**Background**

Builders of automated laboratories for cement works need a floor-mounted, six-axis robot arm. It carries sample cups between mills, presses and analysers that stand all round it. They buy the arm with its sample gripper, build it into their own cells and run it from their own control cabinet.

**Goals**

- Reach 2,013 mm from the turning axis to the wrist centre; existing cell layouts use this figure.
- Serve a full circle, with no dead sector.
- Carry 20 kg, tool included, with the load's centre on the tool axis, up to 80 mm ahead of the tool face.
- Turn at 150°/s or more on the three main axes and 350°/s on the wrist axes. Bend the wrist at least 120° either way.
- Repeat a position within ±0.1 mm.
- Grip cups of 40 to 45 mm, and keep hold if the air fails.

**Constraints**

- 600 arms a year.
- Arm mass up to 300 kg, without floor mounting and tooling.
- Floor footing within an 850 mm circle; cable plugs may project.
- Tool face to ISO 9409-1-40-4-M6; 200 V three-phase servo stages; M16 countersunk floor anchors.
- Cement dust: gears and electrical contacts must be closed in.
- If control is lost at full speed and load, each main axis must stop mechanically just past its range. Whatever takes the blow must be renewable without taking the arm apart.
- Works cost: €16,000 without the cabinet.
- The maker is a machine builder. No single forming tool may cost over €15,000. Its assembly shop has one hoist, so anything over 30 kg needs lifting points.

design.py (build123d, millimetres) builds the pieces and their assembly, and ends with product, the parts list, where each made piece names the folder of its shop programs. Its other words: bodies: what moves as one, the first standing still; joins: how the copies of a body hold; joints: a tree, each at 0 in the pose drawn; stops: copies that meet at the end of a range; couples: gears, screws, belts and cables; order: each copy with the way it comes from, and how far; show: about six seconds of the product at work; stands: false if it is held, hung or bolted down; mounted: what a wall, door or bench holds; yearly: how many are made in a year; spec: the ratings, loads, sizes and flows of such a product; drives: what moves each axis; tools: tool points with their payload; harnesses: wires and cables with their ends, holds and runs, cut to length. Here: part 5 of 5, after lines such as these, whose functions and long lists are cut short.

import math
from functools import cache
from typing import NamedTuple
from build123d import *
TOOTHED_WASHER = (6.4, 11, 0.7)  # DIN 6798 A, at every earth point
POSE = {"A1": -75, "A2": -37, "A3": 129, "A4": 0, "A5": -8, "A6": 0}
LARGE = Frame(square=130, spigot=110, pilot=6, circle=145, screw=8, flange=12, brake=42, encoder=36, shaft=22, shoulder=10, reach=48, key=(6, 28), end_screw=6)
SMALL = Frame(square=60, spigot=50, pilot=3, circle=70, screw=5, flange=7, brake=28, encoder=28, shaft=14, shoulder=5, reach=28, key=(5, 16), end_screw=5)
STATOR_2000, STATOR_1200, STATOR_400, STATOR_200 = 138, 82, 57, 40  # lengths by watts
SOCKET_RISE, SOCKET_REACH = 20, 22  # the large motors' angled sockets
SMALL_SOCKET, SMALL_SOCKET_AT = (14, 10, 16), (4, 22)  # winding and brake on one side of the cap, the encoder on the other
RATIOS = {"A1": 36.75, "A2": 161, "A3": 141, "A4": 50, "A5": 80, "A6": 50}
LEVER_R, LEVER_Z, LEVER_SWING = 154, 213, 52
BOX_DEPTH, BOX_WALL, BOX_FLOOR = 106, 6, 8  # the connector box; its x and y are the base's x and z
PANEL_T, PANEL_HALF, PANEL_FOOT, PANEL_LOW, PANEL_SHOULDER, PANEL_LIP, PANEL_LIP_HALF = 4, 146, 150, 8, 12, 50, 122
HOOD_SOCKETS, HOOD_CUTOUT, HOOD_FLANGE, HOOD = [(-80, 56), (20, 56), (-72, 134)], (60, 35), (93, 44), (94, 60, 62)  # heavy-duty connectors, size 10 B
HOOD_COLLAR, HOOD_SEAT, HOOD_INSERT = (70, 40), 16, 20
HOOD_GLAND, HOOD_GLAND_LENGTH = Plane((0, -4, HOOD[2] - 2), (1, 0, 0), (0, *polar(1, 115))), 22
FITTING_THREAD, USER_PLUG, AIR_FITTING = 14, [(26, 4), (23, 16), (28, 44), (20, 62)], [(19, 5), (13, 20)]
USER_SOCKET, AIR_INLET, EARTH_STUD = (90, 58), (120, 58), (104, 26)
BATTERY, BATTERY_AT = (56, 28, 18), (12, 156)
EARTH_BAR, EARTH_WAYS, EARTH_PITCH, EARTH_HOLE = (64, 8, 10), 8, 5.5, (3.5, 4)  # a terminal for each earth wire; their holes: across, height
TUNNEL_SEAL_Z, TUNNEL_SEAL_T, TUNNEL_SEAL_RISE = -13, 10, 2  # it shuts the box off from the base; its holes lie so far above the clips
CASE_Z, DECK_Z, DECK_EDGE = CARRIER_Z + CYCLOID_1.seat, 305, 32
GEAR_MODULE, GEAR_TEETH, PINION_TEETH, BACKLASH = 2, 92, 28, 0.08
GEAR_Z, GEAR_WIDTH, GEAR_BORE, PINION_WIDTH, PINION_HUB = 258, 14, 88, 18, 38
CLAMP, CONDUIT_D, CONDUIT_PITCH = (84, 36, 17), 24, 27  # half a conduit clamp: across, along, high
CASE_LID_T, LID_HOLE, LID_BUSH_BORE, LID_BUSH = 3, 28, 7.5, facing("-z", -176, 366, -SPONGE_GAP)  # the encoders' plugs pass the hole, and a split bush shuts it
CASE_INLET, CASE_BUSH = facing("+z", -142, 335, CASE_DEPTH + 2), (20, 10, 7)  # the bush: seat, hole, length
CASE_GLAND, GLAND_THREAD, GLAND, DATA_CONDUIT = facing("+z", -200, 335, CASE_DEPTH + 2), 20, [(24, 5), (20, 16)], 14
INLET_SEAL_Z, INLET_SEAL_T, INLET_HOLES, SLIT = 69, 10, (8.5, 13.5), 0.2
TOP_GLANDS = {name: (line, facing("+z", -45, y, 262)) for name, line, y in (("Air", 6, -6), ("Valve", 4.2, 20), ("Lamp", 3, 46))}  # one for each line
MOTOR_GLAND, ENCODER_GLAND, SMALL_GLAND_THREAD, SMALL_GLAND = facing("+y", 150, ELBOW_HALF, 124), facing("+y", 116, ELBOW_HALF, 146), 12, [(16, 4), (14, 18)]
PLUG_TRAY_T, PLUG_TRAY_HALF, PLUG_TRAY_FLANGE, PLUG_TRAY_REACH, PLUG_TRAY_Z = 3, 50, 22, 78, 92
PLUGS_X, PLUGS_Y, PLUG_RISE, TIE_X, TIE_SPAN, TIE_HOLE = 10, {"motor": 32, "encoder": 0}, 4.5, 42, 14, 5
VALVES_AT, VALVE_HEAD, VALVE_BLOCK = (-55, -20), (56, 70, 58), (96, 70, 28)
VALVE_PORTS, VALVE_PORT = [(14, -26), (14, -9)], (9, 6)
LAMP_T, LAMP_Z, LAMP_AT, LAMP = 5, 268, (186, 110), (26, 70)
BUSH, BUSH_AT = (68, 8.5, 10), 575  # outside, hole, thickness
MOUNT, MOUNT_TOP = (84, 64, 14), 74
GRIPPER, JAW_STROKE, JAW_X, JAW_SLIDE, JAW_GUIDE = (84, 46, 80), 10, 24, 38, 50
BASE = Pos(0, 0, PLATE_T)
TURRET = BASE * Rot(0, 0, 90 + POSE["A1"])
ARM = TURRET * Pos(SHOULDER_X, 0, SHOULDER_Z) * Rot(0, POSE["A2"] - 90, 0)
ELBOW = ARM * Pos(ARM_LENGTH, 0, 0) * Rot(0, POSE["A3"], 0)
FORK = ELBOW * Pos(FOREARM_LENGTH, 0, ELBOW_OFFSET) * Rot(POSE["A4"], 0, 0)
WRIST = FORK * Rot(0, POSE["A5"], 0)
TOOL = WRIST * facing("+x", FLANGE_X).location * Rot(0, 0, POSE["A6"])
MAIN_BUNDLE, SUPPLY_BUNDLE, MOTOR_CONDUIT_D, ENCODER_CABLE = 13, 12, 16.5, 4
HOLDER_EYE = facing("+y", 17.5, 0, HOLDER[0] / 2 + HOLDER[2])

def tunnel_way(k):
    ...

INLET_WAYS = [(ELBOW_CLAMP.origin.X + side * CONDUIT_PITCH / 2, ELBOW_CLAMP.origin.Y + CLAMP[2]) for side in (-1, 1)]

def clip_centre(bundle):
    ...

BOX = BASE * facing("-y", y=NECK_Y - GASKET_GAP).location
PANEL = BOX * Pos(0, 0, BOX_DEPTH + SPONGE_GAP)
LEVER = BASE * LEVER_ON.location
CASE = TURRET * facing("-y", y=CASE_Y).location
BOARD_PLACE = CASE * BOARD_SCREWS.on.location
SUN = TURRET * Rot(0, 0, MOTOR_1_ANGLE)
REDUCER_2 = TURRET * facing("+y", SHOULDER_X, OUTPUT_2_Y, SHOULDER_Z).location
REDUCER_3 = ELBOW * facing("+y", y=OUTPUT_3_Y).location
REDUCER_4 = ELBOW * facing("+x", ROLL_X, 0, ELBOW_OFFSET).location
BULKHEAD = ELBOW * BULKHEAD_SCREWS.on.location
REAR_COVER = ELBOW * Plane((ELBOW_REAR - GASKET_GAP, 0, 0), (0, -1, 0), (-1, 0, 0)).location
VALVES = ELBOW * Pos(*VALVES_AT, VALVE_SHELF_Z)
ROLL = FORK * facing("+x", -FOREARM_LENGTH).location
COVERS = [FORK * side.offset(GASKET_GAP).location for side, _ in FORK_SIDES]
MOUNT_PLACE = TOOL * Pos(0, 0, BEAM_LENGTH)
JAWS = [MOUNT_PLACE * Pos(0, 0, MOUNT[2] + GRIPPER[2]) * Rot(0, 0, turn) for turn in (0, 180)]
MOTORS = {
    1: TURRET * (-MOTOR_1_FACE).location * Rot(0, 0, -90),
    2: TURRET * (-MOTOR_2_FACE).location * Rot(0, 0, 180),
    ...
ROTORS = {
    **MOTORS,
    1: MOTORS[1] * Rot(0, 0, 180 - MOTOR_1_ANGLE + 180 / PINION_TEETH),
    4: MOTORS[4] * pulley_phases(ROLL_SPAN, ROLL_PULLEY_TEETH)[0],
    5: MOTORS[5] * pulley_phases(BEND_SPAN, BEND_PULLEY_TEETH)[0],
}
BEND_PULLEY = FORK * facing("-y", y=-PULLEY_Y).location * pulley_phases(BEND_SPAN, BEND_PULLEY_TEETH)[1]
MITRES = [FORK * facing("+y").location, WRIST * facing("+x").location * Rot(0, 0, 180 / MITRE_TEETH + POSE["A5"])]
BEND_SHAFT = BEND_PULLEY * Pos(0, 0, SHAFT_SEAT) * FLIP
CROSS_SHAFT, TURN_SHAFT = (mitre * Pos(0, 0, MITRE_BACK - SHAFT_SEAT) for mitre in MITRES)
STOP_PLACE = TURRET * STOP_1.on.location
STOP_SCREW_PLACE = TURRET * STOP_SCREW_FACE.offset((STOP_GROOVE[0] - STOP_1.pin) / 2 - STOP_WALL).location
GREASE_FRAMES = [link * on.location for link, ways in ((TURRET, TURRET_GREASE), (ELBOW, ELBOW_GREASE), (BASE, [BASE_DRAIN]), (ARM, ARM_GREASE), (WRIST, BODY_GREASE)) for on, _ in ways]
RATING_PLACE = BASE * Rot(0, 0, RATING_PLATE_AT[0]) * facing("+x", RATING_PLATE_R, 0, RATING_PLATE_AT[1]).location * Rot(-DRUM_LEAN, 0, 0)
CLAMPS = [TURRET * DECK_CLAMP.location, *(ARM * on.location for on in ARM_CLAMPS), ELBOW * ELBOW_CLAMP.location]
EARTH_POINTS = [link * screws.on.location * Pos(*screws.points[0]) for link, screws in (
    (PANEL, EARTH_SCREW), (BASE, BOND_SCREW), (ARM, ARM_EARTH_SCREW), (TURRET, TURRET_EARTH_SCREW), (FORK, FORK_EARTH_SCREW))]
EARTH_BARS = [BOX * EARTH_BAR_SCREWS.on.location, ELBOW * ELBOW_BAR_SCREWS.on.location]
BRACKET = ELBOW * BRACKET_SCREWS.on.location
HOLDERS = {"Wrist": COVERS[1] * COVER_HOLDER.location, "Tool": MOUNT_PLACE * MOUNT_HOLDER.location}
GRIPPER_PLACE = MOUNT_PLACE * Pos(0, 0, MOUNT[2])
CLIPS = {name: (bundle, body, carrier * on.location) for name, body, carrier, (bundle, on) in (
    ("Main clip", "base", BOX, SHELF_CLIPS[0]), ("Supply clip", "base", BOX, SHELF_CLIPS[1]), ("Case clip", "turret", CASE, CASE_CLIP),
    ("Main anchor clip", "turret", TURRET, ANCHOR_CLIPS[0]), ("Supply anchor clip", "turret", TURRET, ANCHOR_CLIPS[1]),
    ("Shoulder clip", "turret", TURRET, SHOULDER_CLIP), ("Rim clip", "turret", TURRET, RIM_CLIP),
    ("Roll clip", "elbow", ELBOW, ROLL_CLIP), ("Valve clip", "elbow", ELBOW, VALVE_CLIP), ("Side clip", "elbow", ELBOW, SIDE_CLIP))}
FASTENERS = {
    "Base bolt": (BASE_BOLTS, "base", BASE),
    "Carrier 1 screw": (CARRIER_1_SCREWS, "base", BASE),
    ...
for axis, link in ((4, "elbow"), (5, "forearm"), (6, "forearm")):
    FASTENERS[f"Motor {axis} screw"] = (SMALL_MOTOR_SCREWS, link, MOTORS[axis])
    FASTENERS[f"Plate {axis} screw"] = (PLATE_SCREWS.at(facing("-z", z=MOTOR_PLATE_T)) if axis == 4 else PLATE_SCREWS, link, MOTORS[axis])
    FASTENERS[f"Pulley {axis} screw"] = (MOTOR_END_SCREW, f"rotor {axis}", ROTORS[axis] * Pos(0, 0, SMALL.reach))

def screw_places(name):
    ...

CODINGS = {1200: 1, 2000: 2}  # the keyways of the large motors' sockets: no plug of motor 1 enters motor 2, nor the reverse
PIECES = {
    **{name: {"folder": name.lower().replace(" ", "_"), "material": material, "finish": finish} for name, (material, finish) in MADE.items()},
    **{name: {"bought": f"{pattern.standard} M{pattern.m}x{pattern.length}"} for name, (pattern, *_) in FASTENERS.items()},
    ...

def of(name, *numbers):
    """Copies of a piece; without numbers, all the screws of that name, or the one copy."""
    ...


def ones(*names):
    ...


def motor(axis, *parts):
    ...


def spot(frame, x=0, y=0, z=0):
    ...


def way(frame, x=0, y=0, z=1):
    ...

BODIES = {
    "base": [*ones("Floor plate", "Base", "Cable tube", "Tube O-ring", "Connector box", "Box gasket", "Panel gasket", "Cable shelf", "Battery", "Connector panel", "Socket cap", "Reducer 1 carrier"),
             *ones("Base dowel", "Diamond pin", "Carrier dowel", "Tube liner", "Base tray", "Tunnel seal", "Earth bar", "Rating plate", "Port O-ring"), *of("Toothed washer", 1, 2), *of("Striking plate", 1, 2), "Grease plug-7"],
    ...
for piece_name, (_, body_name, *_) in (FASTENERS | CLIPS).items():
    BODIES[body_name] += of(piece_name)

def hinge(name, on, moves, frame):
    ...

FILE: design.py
JOINTS = [
    hinge("A1", "base", "turret", BASE * Pos(0, 0, CASE_Z)), hinge("A2", "turret", "lower arm", REDUCER_2), hinge("A3", "lower arm", "elbow", REDUCER_3),
    hinge("A4", "elbow", "forearm", REDUCER_4), hinge("A5", "forearm", "wrist", MITRES[0]), hinge("A6", "wrist", "tool", TOOL),
    {"name": "grip", "type": "slide", "on": "tool", "moves": "left jaw", "at": spot(JAWS[0]), "axis": way(JAWS[0], -1, 0, 0), "range": [0, JAW_STROKE]},
    {"name": "second jaw", "type": "slide", "on": "tool", "moves": "right jaw", "at": spot(JAWS[1]), "axis": way(JAWS[1], -1, 0, 0), "range": [0, JAW_STROKE]},
    hinge("stop lever", "base", "stop lever", LEVER) | {"range": [-LEVER_SWING, LEVER_SWING]},
    hinge("centre gear", "turret", "centre gear", SUN * Pos(0, 0, GEAR_Z)), hinge("roll input", "elbow", "roll input", REDUCER_4),
    hinge("bend shaft", "forearm", "bend shaft", BEND_PULLEY), hinge("turn shaft", "wrist", "turn shaft", TURN_SHAFT), hinge("cross shaft", "wrist", "cross shaft", CROSS_SHAFT),
    *[hinge(f"rotor {axis}", link, f"rotor {axis}", ROTORS[axis]) for axis, link in enumerate(("turret", "turret", "elbow", "elbow", "forearm", "forearm"), 1)],
]
COUPLES = [
    {"follows": "centre gear", "drive": "A1", "ratio": -RATIOS["A1"], "between": ["Reducer 1 input-1", "Reducer 1 carrier-1"], "unit": True},
    {"follows": "rotor 1", "drive": "centre gear", "ratio": GEAR_TEETH / PINION_TEETH, "between": ["Pinion-1", "Centre gear-1"]},
    {"follows": "rotor 2", "drive": "A2", "ratio": -RATIOS["A2"], "between": ["Reducer 2 input-1", "Reducer 2 carrier-1"], "unit": True},
    {"follows": "rotor 3", "drive": "A3", "ratio": RATIOS["A3"], "between": ["Reducer 3 input-1", "Reducer 3 carrier-1"], "unit": True},
    {"follows": "roll input", "drive": "A4", "ratio": -RATIOS["A4"], "between": ["Reducer 4 input-1", "Reducer 4 output-1"], "unit": True},
    {"follows": "rotor 4", "drive": "roll input", "between": ["Motor pulley-1", "Roll pulley-1"], "belt": "Roll belt-1"},
    {"follows": "bend shaft", "drive": "A5", "ratio": RATIOS["A5"], "between": ["Reducer 5 input-1", "Reducer 5 output-1"], "unit": True},
    {"follows": "rotor 5", "drive": "bend shaft", "between": ["Motor pulley-2", "Bend pulley-1"], "belt": "Bend belt-1"},
    {"follows": "turn shaft", "drive": "A6", "ratio": -RATIOS["A6"], "between": ["Reducer 6 input-1", "Reducer 6 output-1"], "unit": True},
    {"follows": "cross shaft", "drive": "turn shaft", "ratio": -1, "between": ["Mitre gear-1", "Mitre gear-2"]},
    {"follows": "rotor 6", "drive": "cross shaft", "between": ["Motor pulley-3", "Turn pulley-1"], "belt": "Turn belt-1"},
    {"follows": "second jaw", "drive": "grip", "ratio": 1, "between": ["Gripper jaw-2", "Gripper jaw-1"], "unit": True},
]
# Motor torque x ratio x efficiency (cycloidal 0.8, belt and strain wave 0.7), or what reducer or belt bears where that is less.
DRIVES = [
    *[{"joint": f"A{axis}", "by": motor(axis, "stator", "rotor"), "rated": rated, "peak": peak, "speed": speed, "brake": True} | ({"with": "A5"} if axis == 6 else {})
      for axis, (rated, peak, speed) in enumerate(((550, 1500, 197), (1220, 2800, 175), (412, 1000, 187), (70, 140, 400), (39.4, 96, 400), (21, 44, 600)), 1)],
    {"joint": "grip", "by": ["Gripper body-1", "Gripper jaw-1"], "rated": 140, "peak": 140, "speed": 100},
]
PRESSED = [
    ("Tube seal-1", "Turret-1"), ("Gear bearing inner-1", "Reducer 1 input-1"),
    ("Case bush-1", "Board case-1"), ("Inlet seal-1", "Elbow housing-1"), ("Cable bush-1", "Forearm tube-1"),
    ("Wrist bearing outer-1", "Wrist body-1"), *[(f"Carrier dowel-{axis}", f"Reducer {axis} carrier-1") for axis in (1, 2, 3)], ("Dowel-5", "Roll drum-1"), ("Dowel-6", "Forearm tube-1"),
    *zip(of("Shaft bearing outer", 1, 2, 3), ones("Bearing cap", "Wrist body", "Wrist journal")),
    *zip(of("Tail bearing outer", 1, 2), ones("Reducer 5 output", "Reducer 6 output")), *zip(of("Tail bearing inner", 1, 2), of("Input shaft", 1, 2)),
    *zip(of("Dowel", 1, 2, 3, 4), of("Elbow housing", 1, 1) + of("Beam flange", 1, 2)), *zip(of("Finger pin", 1, 2, 3, 4), of("Finger", 1, 1, 2, 2)),
    *zip(of("Access plug", 1, 2, 3, 4, 5), ones(*["Wrist fork"] * 4, "Elbow housing")), ("Gauge plug-1", "Wrist fork-1"),
    *[(pin, "Floor plate-1") for pin in ones("Base dowel", "Diamond pin")],
    ("Stop 1 pin-1", "Stop 1 sleeve-1"), ("Tunnel seal-1", "Base-1"),
]
# Screws that spin, that something turns on, that clamp plastic or that carry the lower arm are set in threadlocker.
LOCKED = {
    "Carrier 2 screw": "Reducer 2 carrier-1", "Carrier 3 screw": "Reducer 3 carrier-1", "Liner screw": "Roll drum-1", "Tube liner screw": "Cable tube-1", "Base tray screw": "Base-1",
    "Centre gear screw": "Reducer 1 input-1", "Roll pulley screw": "Reducer 4 input-1", "Lever screw": "Base-1",
    "Bend shaft screw": "Input shaft-1", "Turn shaft screw": "Input shaft-2", "Cross shaft screw": "Cross shaft-1",
    **{f"{name} screw": motor(axis, "rotor")[0] for axis, name in enumerate(("Pinion", "Input 2", "Input 3", "Pulley 4", "Pulley 5", "Pulley 6"), 1)},
}
JOINS = [
    *[[a, b, "press"] for a, b in PRESSED], *[[copy, other, "glue"] for name, other in LOCKED.items() for copy in of(name)],
    *[[flange, "Beam tube-1", "weld"] for flange in of("Beam flange", 1, 2)],
    ["Rating plate-1", "Base-1", "glue"], ["Serial plate-1", "Elbow housing-1", "glue"],
    *[[plug, socket, "press"] for plug, socket in zip([*of("Hooded plug", 1, 2), "Socket cap-1"], of("Panel socket", 1, 2, 3))],
]


# ================================================================ order of assembly
def put(copies, frame=None, travel=0, along=(0, 0, 1)):
    """A step: the copies come in along an axis of the frame, from the side that the travel's sign gives."""
    step = {"put": [copies] if isinstance(copies, str) else copies}
    return step | {"from": way(frame, *(math.copysign(1, travel) * v for v in along)), "travel": abs(travel)} if travel else step


def led_in(copy, frame, *moves):
    """A step with several moves in the frame, from the copy's place outward."""
    return {"put": [copy], "path": [[round(math.hypot(*move) * v, 4) for v in way(frame, *move)] for move in moves]}


def drive_in(name):
    """A step for each pattern of a set of screws."""
    pattern, places, copies = FASTENERS[name][0], screw_places(name), of(name)
    count = len(pattern.points)
    return [put(copies[k:k + count], places[k], pattern.length + SCREW_WAYS.get(name, 20)) for k in range(0, len(copies), count)]


def drive_in_from_side(name):
    pattern = FASTENERS[name][0]
    return [led_in(copy, place, (0, 0, pattern.length + 25), (3 * x, 3 * y, 0)) for copy, place, (x, y) in zip(of(name), screw_places(name), pattern.points)]


def built(name, steps, frame, travel, along=(0, 0, 1)):
    return [{"group": name, "steps": steps}, put("@" + name, frame, travel, along)]


def bearing(name, number=1):
    return [f"{name} outer-{number}", f"{name} inner-{number}"]


def clip_steps(name):
    # A clip that is fitted before its harness is opened again to take it
    return [put(of(name), CLIPS[name][2], 25), *drive_in(f"{name} screw")]


def buffer_steps(axis):
    return [put(of(f"Buffer {axis}", 1, 2), ARM, 70, ACROSS), *drive_in(f"Buffer {axis} screw")]


def grease_steps(*numbers):
    return [put(f"Grease plug-{k}", GREASE_FRAMES[k - 1], 12) for k in numbers]


def earth_steps(name, k):
    return [put(f"Toothed washer-{k + 1}", EARTH_POINTS[k], 10), *drive_in(f"{name} earth screw")]


def large_motor_steps(axis):
    gear = [put("Pinion-1", ROTORS[1], 50), put("Pinion washer-1", ROTORS[1], 10), *drive_in("Pinion screw")] if axis == 1 else [
        put(f"Reducer {axis} input-1", ROTORS[axis], 50), *drive_in(f"Input {axis} screw")]
    steps = [put(motor(axis) + motor(axis, "rotor")), put(f"Large key-{axis}", ROTORS[axis], 80, SIDEWAYS), put(f"Motor O-ring-{axis}", MOTORS[axis], 60), *gear]
    return [*built(f"motor {axis}", steps, MOTORS[axis], -110), *drive_in(f"Motor {axis} screw")]


def small_motor_steps(axis, travel):
    k, rotor = axis - 3, ROTORS[axis]
    steps = [put(motor(axis) + motor(axis, "rotor")), put(f"Motor plate-{k}", rotor, 40), *drive_in(f"Motor {axis} screw"), put(f"Small key-{k}", rotor, 50, SIDEWAYS),
             put(f"Motor pulley-{k}", rotor, 30), put(f"Pulley washer-{k}", rotor, 10), *drive_in(f"Pulley {axis} screw")]
    return [*built(f"motor {axis}", steps, rotor, travel), *drive_in(f"Plate {axis} screw")]


def cycloid_steps(axis, frame, more=()):
    parts = ones(f"Reducer {axis} case", f"Reducer {axis} carrier", *["Reducer 1 input"] * (axis == 1))
    steps = [put(parts), put(f"Carrier dowel-{axis}", frame, -20), put(f"Reducer {axis} O-ring-1", frame, 60), *more]
    return [*built(f"reducer {axis}", steps, frame, -90), *drive_in(f"Case {axis} screw")]


def wave_steps(axis, shaft):
    """A wrist reducer with its keyed input shaft; the tail bearing is pressed in by both its rings, so it has C3 clearance."""
    k = axis - 4
    keyed = [put(f"Input shaft-{k}"), put(f"Shaft key-{2 * k}", shaft, 10, SIDEWAYS)]
    return [put(ones(f"Reducer {axis} case", f"Reducer {axis} output", f"Reducer {axis} input")), *built(f"input shaft {axis}", keyed, shaft, -40),
            put(f"Generator spacer-{k}", shaft, 30), put(bearing("Tail bearing", k), shaft, 20)]


def belt_step(name):
    # The slack belt is hung on the motor's pulley, slid onto the driven one, and tensioned by the motor plate's slots.
    return {"put": [name], "in_place": "threaded"}


SIDEWAYS, ACROSS = (1, 0, 0), (0, 1, 0)
SCREW_WAYS = {"Carrier 1 screw": 120, "Cable tube screw": 140, "Box screw": 100, "Bond screw": 100, "Battery screw": 100, "Shelf screw": 100, "Board screw": 110, "Carrier 2 screw": 70,
              "Carrier 3 screw": 50, "Drum screw": 85, "Fork screw": 280, "Output 5 screw": 75, "Turn shaft screw": 75, "Liner screw": 85, "Roll clip screw": 90, "Anchor screw": 120,
              "Tube liner screw": 140, "Earth bar screw": 100, "Buffer 2 screw": 45, "Buffer 3 screw": 30}
TURRET_STEPS = [
    put("Turret-1"), put("Tube seal-1", TURRET, -90),
    *cycloid_steps(1, TURRET, [put("Centre gear-1", SUN, 40), *drive_in("Centre gear screw"), put(bearing("Gear bearing"), SUN, 20)]),
    *large_motor_steps(1), *cycloid_steps(2, REDUCER_2), *large_motor_steps(2),
    *grease_steps(1, 2, 3, 4),
    put("Stop 1 pin-1", STOP_PLACE, 170), put("Stop 1 screw-1", STOP_SCREW_PLACE, 30), put("Stop 1 sleeve-1", STOP_PLACE, 140),
]
CASE_STEPS = [
    *built("board case", [put("Board case-1"), put("Encoder board-1", BOARD_PLACE, 110), *drive_in("Board screw"), *clip_steps("Case clip"), put("Case gland-1", CASE, 20),
                          *drive_in("Blanking screw")], TURRET, 380), *drive_in("Board case screw"),
]
ANCHOR_STEPS = [put("Cable anchor-1"), put("Main anchor clip-1", TURRET, 25, ACROSS), *clip_steps("Supply anchor clip"), put("Clip nut-2", TURRET, 25, ACROSS)]
BOX_STEPS = [put("Connector box-1"), put("Battery-1", BOX, 110), *drive_in("Battery screw"), put("Earth bar-1", BOX, 110), *drive_in("Earth bar screw")]
PANEL_STEPS = [
    put("Connector panel-1"), put(of("Panel socket", 1, 2, 3), PANEL, 30), *drive_in("Socket screw"), put(ones("Tool connector", "Air inlet"), PANEL, 30), put(ones("Connector nut", "Inlet nut"), PANEL, -30),
    put(of("Blank plug", *range(1, 7)), PANEL, 20), put("Toothed washer-1", EARTH_POINTS[0], 10), *drive_in("Earth screw"), put("Earth nut-1", PANEL, 20), put("Socket cap-1", PANEL, 20),
]
ROLL_STEPS = [
    put("Bulkhead-1"), put(ones("Reducer 4 case", "Reducer 4 output", "Reducer 4 input"), REDUCER_4, 50), *drive_in("Case 4 screw"),
    put("Roll pulley-1", REDUCER_4, -20), *drive_in("Roll pulley screw"), put("Motor saddle-1", REDUCER_4, -60), *drive_in("Saddle screw"), *small_motor_steps(4, -50), belt_step("Roll belt-1"),
]
ELBOW_STEPS = [
    put("Elbow housing-1"), *cycloid_steps(3, REDUCER_3), *large_motor_steps(3), *grease_steps(5, 6), put("Serial plate-1", REDUCER_3, -10),
    led_in("Plug tray-1", ELBOW, (0, -20, 0), (0, 0, 20), (-160, 0, 0)), *drive_in("Plug tray screw"),
    *[led_in(copy, ELBOW, (0, -30, 0), (-130, 0, 0)) for copy in ("Earth bar-2", *of("Elbow bar screw"))],
    put(ones("Motor gland", "Encoder gland"), REDUCER_3, 20), put(ones("Air gland", "Valve gland", "Lamp gland"), ELBOW, 20), led_in("Clip post-1", ELBOW, (0, -20, 0), (-120, 0, 0)),
    put(of("Dowel", 1, 2), BULKHEAD, 15), *built("roll drive", ROLL_STEPS, BULKHEAD, 180), *drive_in("Bulkhead screw"),
]
JOURNAL_STEPS = [
    put("Cross shaft-1"), put(bearing("Shaft bearing", 3), CROSS_SHAFT, -20), put("Shaft key-5", CROSS_SHAFT, 20, SIDEWAYS),
    put("Mitre gear-1", CROSS_SHAFT, -20), put("Shaft washer-3", CROSS_SHAFT, -20), drive_in("Cross shaft screw")[0],
    put("Wrist journal-1", CROSS_SHAFT, 60), put("Wave spring-1", CROSS_SHAFT, 25), put(bearing("Shaft bearing", 4), CROSS_SHAFT, 20), put("Shaft key-6", CROSS_SHAFT, 50, SIDEWAYS),
]
WRIST_STEPS = [
    put("Forearm tube-1"), put("Dowel-6", ROLL, 15), put("Cable bush-1", ROLL, 50), put("Wrist fork-1", ROLL, 20), *drive_in("Fork screw"), put(of("Access plug", 1, 2, 3, 4), ROLL, 200),
    put("Wrist body-1", FORK, 130, SIDEWAYS),
    *built("bend gear", [*wave_steps(5, BEND_SHAFT), put("Bearing spacer-1", BEND_SHAFT, 15)], BEND_SHAFT, -40),
    *built("bearing cap", [put("Bearing cap-1"), put(bearing("Shaft bearing"), BEND_SHAFT, 15), put("Small grease plug-1", BEND_SHAFT, -15)], BEND_SHAFT, -30), *drive_in("Case 5 screw"), *drive_in("Output 5 screw"),
    led_in("Mitre gear-2", WRIST, (-22, 0, 0), (0, 80, 0)),
    *built("turn gear", [*wave_steps(6, TURN_SHAFT), put(bearing("Shaft bearing", 2), TURN_SHAFT, -20), put("Shaft key-3", TURN_SHAFT, 50, SIDEWAYS)], TURN_SHAFT, 50), *drive_in("Case 6 screw"),
    led_in("Shaft washer-2", WRIST, (-22, 0, 0), (0, 80, 0)), *drive_in("Turn shaft screw"), *grease_steps(10, 11),
    put(bearing("Wrist bearing"), CROSS_SHAFT, 30), *built("journal", JOURNAL_STEPS, CROSS_SHAFT, 50), *drive_in("Journal screw"),
    led_in("Shaft key-1", BEND_SHAFT, (2.2, 0, 0), (0, 0, -30)), put("Bend pulley-1", BEND_PULLEY, 20), put("Shaft washer-1", BEND_PULLEY, 10), *drive_in("Bend shaft screw"),
    put("Turn pulley-1", CROSS_SHAFT, 20), put("Shaft washer-4", CROSS_SHAFT, 10), drive_in("Cross shaft screw")[1],
    put("Tool flange-1", TOOL, 10), *drive_in("Flange screw"), put("Small grease plug-2", TOOL, 20), put("Gauge plug-1", CROSS_SHAFT, 15),
]
GRIPPER_STEPS = [
    put("Gripper mount-1"), put(of("Centring sleeve", 1, 2), MOUNT_PLACE, 10), put(["Gripper body-1", *of("Gripper jaw", 1, 2)], MOUNT_PLACE, 10), *drive_in("Gripper screw"),
    put("Hose holder-2", HOLDERS["Tool"], 25), *drive_in("Tool holder screw"),
    put("Gripper sole-1", GRIPPER_PLACE, -20, ACROSS), *drive_in("Sole screw"),
    *[step for k, side in ((1, "Left"), (2, "Right")) for step in (
        put(of("Centring sleeve", 2 * k + 1, 2 * k + 2), JAWS[k - 1], 10, SIDEWAYS),
        *built(f"finger {k}", [put(f"Finger-{k}"), put(of("Finger pin", 2 * k - 1, 2 * k), JAWS[0], 40, ACROSS)], JAWS[k - 1], 30, SIDEWAYS), *drive_in(f"{side} finger screw"))],
]
ORDER = [
    put("Floor plate-1"), put(ones("Base dowel", "Diamond pin"), BASE, 30),
    *built("base and turret", [
        put("Base-1"), put(of("Striking plate", 1, 2), BASE, 40), *drive_in("Striking plate screw"), put("Stop lever-1", BASE, 45), *drive_in("Lever screw"),
        *grease_steps(7), put("Port O-ring-1", BASE, 70), put("Rating plate-1", RATING_PLACE, 20),
        *built("turret", TURRET_STEPS, BASE, 70), *drive_in("Carrier 1 screw"), *CASE_STEPS,
        *built("cable tube", [put("Cable tube-1"), put("Tube O-ring-1", BASE, 120)], BASE, -310), *drive_in("Cable tube screw"),
        put("Tube liner-1", BASE, -320), *drive_in("Tube liner screw"), put("Base tray-1", BASE, -20), *drive_in("Base tray screw"),
        put("Box gasket-1", BOX, 10), *built("connector box", BOX_STEPS, BOX, 70), *drive_in("Box screw"), put("Toothed washer-2", BOX, 120), *drive_in("Bond screw")], BASE, 70),
    *drive_in("Base bolt"),
    *built("lower arm", [put("Lower arm-1"), *buffer_steps(2), *buffer_steps(3), *grease_steps(8, 9), put(of("Port O-ring", 2, 3), ARM, 20, ACROSS)], REDUCER_2, -300), *drive_in("Carrier 2 screw"),
    *built("elbow", ELBOW_STEPS, REDUCER_3, 60), *drive_in("Carrier 3 screw"),
    put("Roll drum-1", ROLL, 40), *drive_in("Drum screw"), put("Roll liner-1", ROLL, 190), *drive_in("Liner screw"), put("Dowel-5", ROLL, 15),
    *built("forearm", WRIST_STEPS, ROLL, 20), *drive_in_from_side("Forearm screw"),
    led_in("Roll clip-1", ELBOW, (0, -10, 0), (-120, 0, 0)), *drive_in("Roll clip screw"), put("Access plug-5", REDUCER_3, -15),
    *small_motor_steps(5, 110), belt_step("Bend belt-1"), *small_motor_steps(6, 110), belt_step("Turn belt-1"), *earth_steps("Fork", 4),
    put("Lamp bracket-1", ELBOW, 10), *drive_in("Lamp screw"), put(ones("Signal lamp", "Lamp lens"), ELBOW, 30), put("Lamp nut-1", ELBOW, -20),
    *built("valves", [put("Valve bracket-1"), put("Type plate-1", BRACKET, 10), *drive_in("Type plate screw"), put("Valve terminal-1", ELBOW, 10), *drive_in("Valve screw"), *clip_steps("Valve clip"),
                      put([*of("Valve nut", 1, 2, 3, 4), "Clip nut-1"], ELBOW, -250)], REDUCER_3, -160), *drive_in("Bracket screw"),
    *[put(f"Conduit clamp-{k + 1}", clamp, 20) for k, clamp in enumerate(CLAMPS)],
    *[put(f"Conduit clamp-{k + 5}", clamp, 20) for k, clamp in enumerate(CLAMPS)], *drive_in("Deck clamp screw"), *drive_in("Arm clamp screw"), *drive_in("Elbow clamp screw"),
    put("Case bush-1", CASE, 15), led_in("Inlet seal-1", ELBOW, (0, 0, -14), (0, 130, 0)),
    *clip_steps("Shoulder clip"), *clip_steps("Rim clip"), *earth_steps("Arm", 2), *earth_steps("Turret", 3),
    # The slack in the base lets the bundles be drawn up and clipped to the anchor, and then out of the box and clipped to the shelf.
    *built("cable anchor", ANCHOR_STEPS, TURRET, 120), *drive_in("Anchor screw"),
    *built("cable shelf", [put("Cable shelf-1"), put("Tunnel seal-1", BOX, -70), *clip_steps("Main clip"), *clip_steps("Supply clip")], BOX, 170), *drive_in("Shelf screw"),
    put("Panel gasket-1", PANEL, 10), *built("panel", PANEL_STEPS, PANEL, 60), *drive_in("Panel screw"),
    led_in("Cable hood-1", TURRET, (0, 0, 56), (-40, -260, 0)), *drive_in("Hood screw"),
    put("Lid gasket-1", CASE, -10), put("Case lid-1", CASE, -10), *drive_in("Lid screw"), put("Lid grommet-1", CASE, -10),
    put("Rear gasket-1", REAR_COVER, 50), put("Rear cover-1", REAR_COVER, 50), *drive_in("Rear cover screw"),
    *[put(f"{name}-{k + 1}", cover, 40) for k, cover in enumerate(COVERS) for name in ("Wrist gasket", "Wrist cover")], *drive_in("Wrist cover screw"),
    *clip_steps("Side clip"), put("Hose holder-1", HOLDERS["Wrist"], 25), *drive_in("Wrist holder screw"), put("Cover plug-1", COVERS[0], 10),
    *built("beam", [put("Beam tube-1"), put("Beam flange-1", TOOL, -10), put("Beam flange-2", TOOL, 10), put("Dowel-3", TOOL, -15), put("Dowel-4", TOOL, 15)], TOOL, 20),
    *drive_in_from_side("Beam screw"),
    *built("gripper", GRIPPER_STEPS, TOOL, 30), *drive_in_from_side("Mount screw"),
    put(of("Hooded plug", 1, 2), PANEL, 30),
]


# ================================================================ wiring
# The controller stands in its own cabinet. Its two-channel stop circuit removes torque and drops the brake rail, so the springs close all brakes.
#   200 V, three-phase, one servo stage an axis, through the motor plug: 9.1, 14.3, 9.1, 2.6, 1.5 and 1.5 A without end, three times that for seconds.
#     At 0.63 and 0.66 N m/A motors 1 to 3 induce 150, 189 and 166 V at their top speeds; above 2000 rpm their lasting torque falls with their power.
#   24 V brake rail, one output an axis, through the motor plug: 0.5, 0.7, 0.5 and 3 x 0.3 A.
#   24 V, 0.2 A and the RS-485 bus, through the data plug and the orange conduit to J1 of the encoder board.
#   5 V, 6 x 0.1 A from the board's converter, and 3.6 V from the battery in the base: J2 to encoders 1 and 2, J3 to encoders 3 to 6.
#   24 V, 0.3 A and 6 bar, through tool connector and air inlet, to valves and lamp; the jaw switches report to the valve terminal.
# Motor wires (Main) and feedback (Supply) have a conduit each. Every screen ends on the encoder board, whose screws earth it on the case.
WINDINGS = {1: (1.5, 9.1, 0.5), 2: (2.5, 14.3, 0.7), 3: (1.5, 9.1, 0.5), 4: (0.5, 2.6, 0.3), 5: (0.5, 1.5, 0.3), 6: (0.5, 1.5, 0.3)}  # mm2, amps, brake amps
# Pins of U, V, W, earth and the brake's two leads. In the panel 1 to 3 bear 40 A, 8 to 15 bear 16 A and the rest 10 A; two brakes share a return.
PANEL_PINS = {axis: [*(f"power.{first + k}" for k in range(3)), f"{'base' if axis < 3 else 'elbow'} bar.{axis}", f"power.{21 + axis}", f"power.{back}"]
              for axis, (first, back) in enumerate(((8, 7), (1, 7), (11, 14), (4, 14), (16, 15), (19, 15)), 1)}
ROUND_PINS = (1, 2, 6, "PE", 4, 5)  # M23 power insert, 5 + PE: the earth contact leads and is bonded to the shell
SMALL_PINS, WRIST_PINS, FORK_EARTH_PIN = (1, 2, 5, 6, 4, 8), {5: (1, 2, 3, 4, 6, 7), 6: (8, 9, 10, 11, 13, 7)}, 5  # earths or empty cavities part windings and brakes
# Every casting that carries motor wires is earthed, by a wire of their size, on the bar in the connector box or that in the elbow: from, to, mm2
BONDS = [*((f"base bar.{terminal}", point, 2.5) for terminal, point in enumerate(("power.PE", "earth.1", "bond.1", "turret earth.1", "arm earth.1"), 3)),
         ("base bar.8", "elbow bar.1", 1.5), ("elbow bar.2", f"wrist.{FORK_EARTH_PIN}", 0.5)]
UP, DOWN, AHEAD, BACK, LEFT = (0, 0, 1), (0, 0, -1), (1, 0, 0), (-1, 0, 0), (0, 1, 0)
ARM_CONDUIT, TOOL_CONDUIT, SHOULDER_CONDUIT, MOTOR_CONDUIT = "conduit 18", "conduit 14", "conduit 12", "conduit 10"


def end(copy, by, frame, at, out, row=None, **more):
    return {"on": copy, "by": by, "at": spot(frame, *at), "out": way(frame, *out), **({"row": way(frame, *row)} if row else {}), **more}


def hold(frame, at, along, **more):
    return {"at": spot(frame, *at), "along": way(frame, *along), **more}


def led(frame, *points):
    return [spot(frame, *point) for point in points]


def covered(cover, *via):
    return {"via": list(via), "cover": cover}


def in_clip(name, **more):
    bundle, _, place = CLIPS[name]
    return hold(place, clip_centre(bundle), LEFT, by=f"{name}-1", **more)


def in_clamps(*sides):
    names = ("deck", "arm foot", "arm head", "elbow")
    return {name: hold(CLAMPS[k], (side * CONDUIT_PITCH / 2, 0, CLAMP[2]), LEFT, by=f"Conduit clamp-{k + 5}") for k, (name, side) in enumerate(zip(names, sides))}


def in_seal(k):
    return hold(ELBOW, (*INLET_WAYS[k], INLET_SEAL_Z + INLET_SEAL_T / 2), UP, by="Inlet seal-1")


def in_tunnel(k):
    return hold(BOX, (*tunnel_way(k), TUNNEL_SEAL_Z + TUNNEL_SEAL_T / 2), UP, by="Tunnel seal-1", after="@cable shelf")


def on_tray(part, side):
    return hold(ELBOW, (PLUGS_X + side * TIE_X, PLUGS_Y[part], PLUG_TRAY_Z + PLUG_RISE), AHEAD, tie="Plug tray-1", after="Conduit clamp-4")


def earth_ring(screw, k, out):
    return end(f"{screw}-1", "ring M6", EARTH_POINTS[k], (0, 0, TOOTHED_WASHER[2]), out, UP, after=f"{screw}-1")


def earth_bar(number):
    return end(f"Earth bar-{number}", "ferrule", EARTH_BARS[number - 1], (0, -EARTH_BAR[1] / 2, EARTH_HOLE[1]), (0, -1, 0), AHEAD, pitch=EARTH_PITCH)


def panel_insert(number):
    return end("Connector panel-1", "heavy-duty 28", PANEL, (*HOOD_SOCKETS[number - 1], PANEL_T - HOOD_INSERT), DOWN, drawn=f"Panel socket-{number}", amps=16, keyed="coding pins")


def round_plug(axis, part, **more):
    """The power plugs have an adapter that grips and seals the conduit."""
    behind = (STATOR_2000 if axis == 2 else STATOR_1200) + (LARGE.brake / 2 if part == "brake" else LARGE.brake + LARGE.encoder / 2)
    return end(*motor(axis, part), "M23 6" if part == "brake" else "M17 7", MOTORS[axis], (SOCKET_REACH, LARGE.square / 2 + SOCKET_RISE, -behind), AHEAD,
               keyed=f"keyway in coding {CODINGS[2000 if axis == 2 else 1200]}", **more)

def small_plug(axis, part):
    behind = (STATOR_400 if axis == 4 else STATOR_200) + SMALL.brake + SMALL.encoder / 2
    (x, y), (housing, side) = SMALL_SOCKET_AT, ("Micro-Fit 2x4", 1) if part == "motor" else ("DF11 2x4", -1)
    return end(*motor(axis, "encoder"), housing, MOTORS[axis], (x, side * y, -behind), BACK, UP, keyed="by length")


def wrist_plug(part, side, **more):
    """Half of an inline pair on the plug tray, behind the rear cover."""
    return end("Plug tray-1", "Micro-Fit 2x7" if part == "motor" else "DF11 2x7", ELBOW, (PLUGS_X, PLUGS_Y[part], PLUG_TRAY_Z + PLUG_RISE), (side, 0, 0), LEFT, **more)


def pins(plug, numbers):
    return [f"{plug}.{number}" for number in numbers]


def motor_wires(axis, sources, targets):
    size, amps, brake = WINDINGS[axis]
    leads = [("U", size, "black", amps), ("V", size, "brown", amps), ("W", size, "grey", amps), ("PE", size, "green-yellow", 0), ("BRAKE+", 0.25, "red", brake), ("BRAKE_0V", 0.25, "blue", brake)]
    return [[net if net in ("PE", "BRAKE_0V") else f"M{axis}_{net}", source, target, f"{mm2} mm2 {colour} PTFE flex 600 V", load] for source, target, (net, mm2, colour, load) in zip(sources, targets, leads)]


def earth_wire(source, target, size):
    return ["PE", source, target, f"{size} mm2 green-yellow PTFE flex"]


def encoder_cable(axis, socket, to, place=(0, 1), to_place=(0, 1)):
    """A place is the cable's number in a plug, and how many the plug takes: six pins for each, and then their screens."""
    cores = (("+5V", "red", 0.1), ("GND", "black", 0.1), (f"E{axis}_A", "green", 0.03), (f"E{axis}_B", "yellow", 0.03), ("VBAT", "pink", 0), ("GND", "grey", 0), ("SCREEN", "white", 0))
    first, second = ([*range(6 * k + 1, 6 * k + 7), 6 * count + k + 1] for k, count in (place, to_place))
    return {"kind": "6x0.14 twisted pair screened robot cable with drain wire", "d": ENCODER_CABLE, "from": socket, "to": to,
            "cores": [[net, str(a), str(b), colour, amps] for a, b, (net, colour, amps) in zip(first, second, cores)]}


# Both bundles are sleeved and greased, lie in a free turn on the base's tray and are clipped untwisted at zero: axis 1 twists them by 137 and 156 degrees a metre.
MAIN_HARNESS = {
    "name": "Main", "after": "Conduit clamp-4",
    "ends": {
        "power": panel_insert(2), "base bar": earth_bar(1), "elbow bar": earth_bar(2),
        "earth": earth_ring("Earth screw", 0, (0, -1, 0)), "bond": earth_ring("Bond screw", 1, (0, -1, 0)), "arm earth": earth_ring("Arm earth screw", 2, (1, 1, 0)),
        "turret earth": earth_ring("Turret earth screw", 3, (5, 4, 0)),
        **{f"motor {axis}": round_plug(axis, "brake") for axis in (1, 2)}, "motor 3": round_plug(3, "brake", fitted_in_place=True),
        "motor 4": small_plug(4, "motor"), "wrist": wrist_plug("motor", 1, mates="Wrist.motors"),
    },
    "holds": {
        "base": in_clip("Main clip", after="@cable shelf"), "hood": in_clip("Main anchor clip", after="@cable anchor"), "shoulder": in_clip("Shoulder clip"), **in_clamps(1, 1, 1, -1),
        "mouth": hold(TURRET, (23, 35, 324), (1, 4, -1), body="turret"), "inlet": in_seal(0), "side": hold(ELBOW * MOTOR_GLAND.location, (0, 0, 0), UP, by="Motor gland-1"),
        "tunnel": in_tunnel(0), "tray": on_tray("motor", 1),
    },
    "runs": [
        ["power", 146, "tunnel"], ["base bar", 145, *led(BOX, (-50, 90, 34)), "tunnel"], covered("shrink", "tunnel", 32.2, "base"),
        ["earth", 290, *led(BOX, (60, 92, 84), (-40, 104, 54)), "base bar"], ["bond", 190, *led(BOX, (50, 116, 16), (-40, 110, 16)), "base bar"],
        covered("braid", "base", 1290, *led(BASE, (-25, -140, 62), (-104, -126, 36), (-172, -30, 18), (-145, 98, 17), (-40, 170, 17), (80, 155, 17), (160, 62, 17), (148, -36, 17),
                                            (90, -80, 17), (28, -66, 28), (-4, -30, 76), (-10, -4, 150)), "hood"),
        ["hood", 120, *led(TURRET, (-20, 14, 344), (-52, 10, 326)), "turret earth"],
        ["hood", 60, *led(TURRET, (12, 22, 340)), "mouth"], covered(SHOULDER_CONDUIT, "mouth", 79, "shoulder"),
        covered(MOTOR_CONDUIT, "shoulder", 240, *led(TURRET, (34, 222, 335), (36, 246, 380)), "motor 1"),
        covered(MOTOR_CONDUIT, "shoulder", 320, *led(TURRET, (30, 236, 320), (10, 276, 385), (26, 244, 428)), "motor 2"),
        ["hood", 140, *led(TURRET, (14, -6, 346), (14, -50, 330)), "deck"],
        covered(ARM_CONDUIT, "deck", 475, *led(TURRET, (80, -176, 338), (150, -198, 420), (140, -198, 520)), "arm foot"), ["arm foot", 100, "arm earth"],
        covered(ARM_CONDUIT, "arm foot", 704, *led(ARM, (400, -190, 22), (680, -192, 52)), "arm head"),
        covered(ARM_CONDUIT, "arm head", 760, *led(ELBOW, (92, -196, 20), (160, -176, 96), (246, -130, 40), (250, -76, -70), (176, -34, -92)), "elbow"),
        covered("sleeve", "elbow", 38, "inlet"), ["inlet", 135, *led(ELBOW, (138, -12, 108), (145, 36, 124)), "side"],
        covered(MOTOR_CONDUIT, "side", 118, *led(ELBOW, (138, 118, 102)), "motor 3"),
        covered("ties", "inlet", 166, *led(ELBOW, (112, -24, 120), (60, -23, 160)), "motor 4"), covered("ties", "inlet", 122, *led(ELBOW, (116, 2, 104), (80, 28, 100)), "tray"), ["tray", 33, "wrist"],
        covered("ties", "inlet", 185, *led(ELBOW, (128, -4, 112), (92, 48, 148)), "elbow bar"),
    ],
    "wires": [
        *[wire for axis in (1, 2, 3, 4) for wire in motor_wires(axis, PANEL_PINS[axis], pins(f"motor {axis}", SMALL_PINS if axis == 4 else ROUND_PINS))],
        *motor_wires(5, PANEL_PINS[5], pins("wrist", WRIST_PINS[5])), *motor_wires(6, PANEL_PINS[6], pins("wrist", WRIST_PINS[6][:-1])),  # one return for both brakes
        *[earth_wire(*bond) for bond in BONDS],
    ],
}
WRIST_HARNESS = {
    "name": "Wrist", "after": "Dowel-6",
    "ends": {
        **{f"{part}s": wrist_plug(part, -1, after="Conduit clamp-4") for part in ("motor", "encoder")},
        **{f"{part} {axis}": small_plug(axis, part) for part in ("motor", "encoder") for axis in (5, 6)}, "fork earth": earth_ring("Fork earth screw", 4, (-5, -2, 0)),
    },
    "holds": {"roll": in_clip("Roll clip"), "bush": hold(ROLL, (0, 0, BUSH_AT + BUSH[2] / 2), UP, by="Cable bush-1"), **{f"{part} tie": on_tray(part, -1) for part in ("motor", "encoder")}},
    "runs": [
        ["motors", 33, "motor tie"], covered("ties", "motor tie", 140, *led(ELBOW, (-62, 18, 122)), "roll"),
        ["encoders", 37, "encoder tie"], covered("ties", "encoder tie", 150, *led(ELBOW, (-70, -10, 122)), "roll"), ["roll", 600, "bush"],
        ["bush", 135, *led(FORK, (-236, -8, 10), (-220, -34, 14), (-214, -54, 22)), "fork earth"],
        *[run for part, up in (("motor", 1), ("encoder", -1)) for run in (
            ["bush", 175, *led(FORK, (-240, 0, 14 * up), (-220, 0, 35 * up), (-170, 14, 40 * up), (-146, 28, 30 * up)), f"{part} 5"],
            ["bush", 108, *led(FORK, (-226, -18, -18 * up)), f"{part} 6"])],
    ],
    "wires": [*[wire for axis in (5, 6) for wire in motor_wires(axis, pins("motors", WRIST_PINS[axis]), pins(f"motor {axis}", SMALL_PINS))],
              earth_wire(f"motors.{FORK_EARTH_PIN}", "fork earth.1", WINDINGS[5][0])],
    "cables": [encoder_cable(axis, "encoders", f"encoder {axis}", (6 - axis, 2)) for axis in (5, 6)],
}
# Where several cables pass one seal, a shrink sleeve with hot-melt lining fills the gaps between them.
TURRET_HARNESS = {
    "name": "Turret encoders", "after": "Conduit clamp-4",
    "ends": {"encoders": {"board": "Encoder board-1", "ref": "J2"}, **{f"encoder {axis}": round_plug(axis, "encoder", after="Lid grommet-1") for axis in (1, 2)}},
    "holds": {"case": in_clip("Case clip"), "lid": hold(CASE * LID_BUSH.location, (0, 0, CASE_LID_T / 2), UP, by="Lid grommet-1", after="Lid grommet-1"),
              "fork": hold(TURRET, (-70, 232, 430), (3, 1, 1), body="turret")},
    "runs": [
        ["encoders", 50, "case"], covered("shrink", "case", 140, *led(TURRET, (-177, 66, 368)), "lid", 185, *led(TURRET, (-146, 190, 390)), "fork"),
        ["fork", 165, *led(TURRET, (-6, 246, 462), (34, 220, 456)), "encoder 1"], ["fork", 170, *led(TURRET, (10, 272, 446)), "encoder 2"],
    ],
    "cables": [encoder_cable(axis, "encoders", f"encoder {axis}", (2 - axis, 2)) for axis in (1, 2)],
}
SUPPLY_HARNESS = {
    "name": "Supply", "after": "Conduit clamp-4",
    "ends": {
        "data": panel_insert(1), "battery": end("Battery-1", "JST XH 2", BOX, (*BATTERY_AT, BOX_FLOOR + BATTERY[2]), UP, AHEAD),
        "bus": {"board": "Encoder board-1", "ref": "J1"}, "encoders": {"board": "Encoder board-1", "ref": "J3"},
        "encoder 3": round_plug(3, "encoder", fitted_in_place=True), "encoder 4": small_plug(4, "encoder"), "wrist": wrist_plug("encoder", 1, mates="Wrist.encoders"),
        "panel": end("Connector panel-1", "M23 17", PANEL, (*USER_SOCKET, PANEL_T - FITTING_THREAD), DOWN, drawn="Tool connector-1"),
        "air in": end("Air inlet-1", "fitting", PANEL, (*AIR_INLET, PANEL_T - FITTING_THREAD), DOWN),
        "valves": end("Valve terminal-1", "M12 4", VALVES, (-VALVE_HEAD[0] / 2, VALVE_HEAD[1] / 2, 34), LEFT, fitted_in_place=True),
        "air out": end("Valve terminal-1", "fitting", VALVES, (-VALVE_HEAD[0], 0, 44), BACK),
        "lamp": end("Signal lamp-1", "M8 3", ELBOW, (*LAMP_AT, LAMP_Z + LAMP_T - FITTING_THREAD), DOWN, fitted_in_place=True),
    },
    "holds": {
        "base": in_clip("Supply clip", after="@cable shelf"), "hood": in_clip("Supply anchor clip", after="@cable anchor"), "rim": in_clip("Rim clip"), **in_clamps(-1, -1, -1, 1),
        "gland": hold(CASE * CASE_GLAND.location, (0, 0, 0), UP, by="Case gland-1"), "case": hold(CASE * CASE_INLET.location, (0, 0, -2.5), UP, by="Case bush-1"),
        "inlet": in_seal(1), "side": hold(ELBOW * ENCODER_GLAND.location, (0, 0, 0), UP, by="Encoder gland-1"), "top": hold(ELBOW, (-14, -22, 184), (-3, 2, 2), body="elbow"),
        "orange": hold(TURRET, (-44, -80, 330), (-1, -2, -0.8), body="turret"), "tunnel": in_tunnel(1), "tray": on_tray("encoder", 1),
        **{f"{name.lower()} gland": hold(ELBOW * on.location, (0, 0, 0), UP, by=f"{name} gland-1") for name, (_, on) in TOP_GLANDS.items()},
    },
    "runs": [
        ["panel", 165, "tunnel"], ["air in", 180, "tunnel"], ["data", 195, *led(BOX, (-50, 80, 50), (10, 84, 34)), "tunnel"], ["battery", 150, *led(BOX, (16, 125, 58), (28, 85, 30)), "tunnel"],
        covered("shrink", "tunnel", 32.2, "base"),
        covered("braid", "base", 1110, *led(BASE, (16, -140, 62), (-80, -124, 48), (-142, -52, 22), (-124, 44, 16), (-40, 100, 16), (58, 92, 16), (124, 32, 16), (118, -36, 16),
                                            (66, -56, 30), (26, -22, 80), (10, 4, 150)), "hood"),
        ["hood", 118, *led(TURRET, (-18, -36, 350)), "orange"],
        covered("orange conduit 10", "orange", 196, *led(TURRET, (-62, -122, 316), (-88, -152, 315), (-134, -138, 312)), "rim", 119, *led(TURRET, (-186, -54, 320)), "gland"),
        ["gland", 180, *led(TURRET, (-200, 66, 362), (-204, 56, 416)), "bus"],
        ["hood", 145, *led(TURRET, (-12, -30, 350), (-26, -62, 334)), "deck"],
        covered("shrink", "deck", 220, *led(TURRET, (-34, -64, 338), (-64, -46, 342), (-108, -48, 336), (-139, -24, 334)), "case", 162, *led(TURRET, (-143, 46, 344), (-149, 50, 405)), "encoders"),
        covered(ARM_CONDUIT, "deck", 530, *led(TURRET, (76, -200, 324), (174, -204, 404), (168, -198, 528)), "arm foot"),
        covered(ARM_CONDUIT, "arm foot", 686, *led(ARM, (400, -190, -6), (680, -192, 24)), "arm head"),
        covered(ARM_CONDUIT, "arm head", 690, *led(ELBOW, (118, -196, 10), (164, -176, 68), (220, -134, 30), (232, -84, -48), (190, -36, -62)), "elbow"),
        ["elbow", 38, "inlet"], ["inlet", 240, *led(ELBOW, (146, -40, 124), (60, -50, 156)), "top"],
        ["inlet", 150, *led(ELBOW, (154, -6, 110), (124, 32, 138)), "side"], ["side", 148, *led(ELBOW, (122, 134, 130), (112, 154, 94)), "encoder 3"],
        ["inlet", 225, *led(ELBOW, (146, -8, 118), (90, 20, 132), (54, 22, 166)), "encoder 4"], covered("ties", "inlet", 165, *led(ELBOW, (144, -18, 118), (90, -4, 104)), "tray"), ["tray", 37, "wrist"],
        ["top", 120, "lamp gland", 395, *led(ELBOW, (-28, 58, 304), (10, 86, 272), (100, 84, 218), (160, 112, 196)), "lamp"],
        ["top", 105, "valve gland", 205, *led(ELBOW, (-60, 46, 320), (-80, 96, 352)), "valves"], ["top", 95, "air gland", 225, *led(ELBOW, (-90, -12, 322), (-152, -18, 352)), "air out"],
    ],
    "wires": [["BAT", "battery.1", "bus.3", "AWG26 red flex", 0.01], ["GND", "battery.2", "bus.4", "AWG26 black flex", 0.01]],
    "cables": [
        {"kind": "4x0.25 twisted pair screened robot cable with drain wire", "d": 4.4, "from": "data", "to": "bus",
         "cores": [["BUS_A", "16", "1", "green", 0.03], ["BUS_B", "17", "2", "yellow", 0.03], ["GND", "18", "5", "blue", 0.2], ["+24V", "19", "6", "brown", 0.2], ["SCREEN", "PE", "7", "white", 0]]},
        *[encoder_cable(axis, "encoders", f"encoder {axis}", (6 - axis, 4)) for axis in (3, 4)], *[encoder_cable(axis, "encoders", "wrist", (6 - axis, 4), (6 - axis, 2)) for axis in (5, 6)],
        {"kind": "4x0.25 robot cable", "d": 4.2, "from": "panel", "to": "valves",
         "cores": [["TOOL_24V", "1", "1", "brown", 0.1], ["VALVE_24V", "2", "2", "white", 0.2], ["TOOL_0V", "3", "3", "blue", 0.3], ["IO_LINK", "4", "4", "black", 0.02]]},
        {"kind": "2x0.14 robot cable", "d": 3, "from": "panel", "to": "lamp", "cores": [["LAMP", "5", "1", "brown", 0.02], ["TOOL_0V", "6", "3", "blue", 0.02]]},
        {"kind": "PU hose 6x4", "d": 6, "from": "air in", "to": "air out"},
    ],
}
GRIPPER_TOP = MOUNT_PLACE * Pos(0, GRIPPER[1] / 2, MOUNT[2])
TOOL_HARNESS = {
    "name": "Tool",
    "ends": {
        **{f"valve {k}": end("Valve terminal-1", "fitting", VALVES, (*port, VALVE_BLOCK[2] + VALVE_PORT[1]), UP) for k, port in enumerate(VALVE_PORTS, 1)},
        **{f"port {k}": end("Gripper body-1", "fitting", GRIPPER_TOP, (x, 0, 8), LEFT) for k, x in enumerate((-5, 5), 1)},
        "inputs": end("Valve terminal-1", "M8 4", VALVES, (0, 16, 46), AHEAD), "switches": end("Gripper body-1", "lead", GRIPPER_TOP, (0, 0, 16), LEFT),
    },
    "holds": {"valve": in_clip("Valve clip"), "side": in_clip("Side clip"),
              **{name.lower(): hold(place, HOLDER_EYE.origin, LEFT, by=f"Hose holder-{k}") for k, (name, place) in enumerate(HOLDERS.items(), 1)}},
    "runs": [
        *[[f"valve {k}", 170, *led(VALVES, (40, y, 54 + 8 * k), (84, y + 8, 44)), "valve"] for k, (_, y) in enumerate(VALVE_PORTS, 1)], ["inputs", 116, "valve"],
        covered(TOOL_CONDUIT, "valve", 245, *led(ELBOW, (108, 84, 330), (130, 90, 250)), "side"),
        covered(TOOL_CONDUIT, "side", 760, *led(ELBOW, (250, 100, 40), (400, 106, -20), (580, 108, 70)), "wrist"),
        covered(TOOL_CONDUIT, "wrist", 745, *led(FORK, (40, 130, -30), (170, 190, 0), (300, 150, 100), (378, 40, 160)), "tool"),
        ["tool", 45, "port 1"], ["tool", 45, "port 2"], ["tool", 45, "switches"],
    ],
    "cables": [
        *[{"kind": "blue PU hose 4x2.5", "d": 4, "from": f"valve {k}", "to": f"port {k}"} for k in (1, 2)],
        {"kind": "4x0.14 robot cable", "d": 3.4, "from": "inputs", "to": "switches",
         "cores": [["TOOL_24V", "1", "1", "brown", 0.03], ["JAWS_OPEN", "2", "2", "white", 0.01], ["TOOL_0V", "3", "3", "blue", 0.03], ["JAWS_SHUT", "4", "4", "black", 0.01]]},
    ],
}
FLOOR_DUCT = (-20, -600)


def cabinet_cable(name, kind, diameter, length, plug, aside):
    """A ready-made cable from the connector panel into the floor duct."""
    x, y = FLOOR_DUCT[0] + aside, FLOOR_DUCT[1]
    duct = {"by": "open", "at": [x, y, diameter], "out": way(BASE, plug["at"][0] - x, 180, 70)}
    return {"name": name, "ends": {"plug": plug, "duct": duct}, "runs": [["plug", length, "duct"]], "cables": [{"kind": kind, "d": diameter, "from": "plug", "to": "duct"}]}


def hooded_plug(number):
    gland = PANEL * Pos(*HOOD_SOCKETS[number - 1], PANEL_T) * HOOD_GLAND.location
    return end(f"Panel socket-{number}", "heavy-duty 28", gland, (0, 0, HOOD_GLAND_LENGTH), UP, drawn=f"Hooded plug-{number}", keyed="coding pins")


HARNESSES = [
    MAIN_HARNESS, WRIST_HARNESS, TURRET_HARNESS, SUPPLY_HARNESS, TOOL_HARNESS,
    cabinet_cable("Data cable", "white screened control cable", 13, 206, hooded_plug(1), -18),
    cabinet_cable("Motor cable", "white screened motor cable", 19, 201, hooded_plug(2), 4),
    cabinet_cable("Tool cable", "white control cable", 9, 245, end("Connector panel-1", "M23 17", PANEL, (*USER_SOCKET, PANEL_T + USER_PLUG[-1][1]), UP, drawn="Tool connector-1"), 24),
    cabinet_cable("Air line", "blue PU hose 6x4", 6, 290, end("Air inlet-1", "fitting", PANEL, (*AIR_INLET, PANEL_T + AIR_FITTING[-1][1]), UP), 40),
]

product = {
    "name": "Six-axis laboratory robot",
    "yearly": 600,
    "pieces": PIECES,
    "bodies": BODIES,
    "joins": JOINS,
    "joints": JOINTS,
    "couples": COUPLES,
    "stops": [*[{"joint": "grip", "at": at, "between": ["Gripper jaw-1", "Gripper body-1"]} for at in (0, JAW_STROKE)],
              *[{"joint": "stop lever", "at": at, "between": ["Stop lever-1", plate]} for at, plate in zip((LEVER_SWING, -LEVER_SWING), of("Striking plate", 1, 2))]],
    "drives": DRIVES,
    "tools": [{"on": "Tool flange-1", "at": spot(TOOL), "payload_kg": 20}],
    "harnesses": HARNESSES,
    "order": ORDER,
    "show": [
        {"move": {"A2": 45, "A3": -26, "A5": -19}, "seconds": 1.2},
        {"move": {"grip": JAW_STROKE}, "seconds": 0.3},
        {"move": {"A2": 15, "A3": -14, "A5": -1}, "seconds": 0.8},
        {"move": {"A1": 110, "A2": 40, "A3": -50, "A4": 45, "A5": 35}, "seconds": 1.4},
        {"move": {"A6": 120}, "seconds": 0.7},
        {"move": {"grip": 0}, "seconds": 0.3},
        {"move": {axis: 0 for axis in POSE}, "seconds": 1.5},
    ],
    "stands": False,
    "mounted": ["Floor plate-1"],
    "spec": {"volts": 200, "watts": 2000, "mates": [["Tool flange-1", "PCD 40"]], "grams": 268000 + 70000 + 6000},  # the arm, and the estimated floor plate and tooling
}
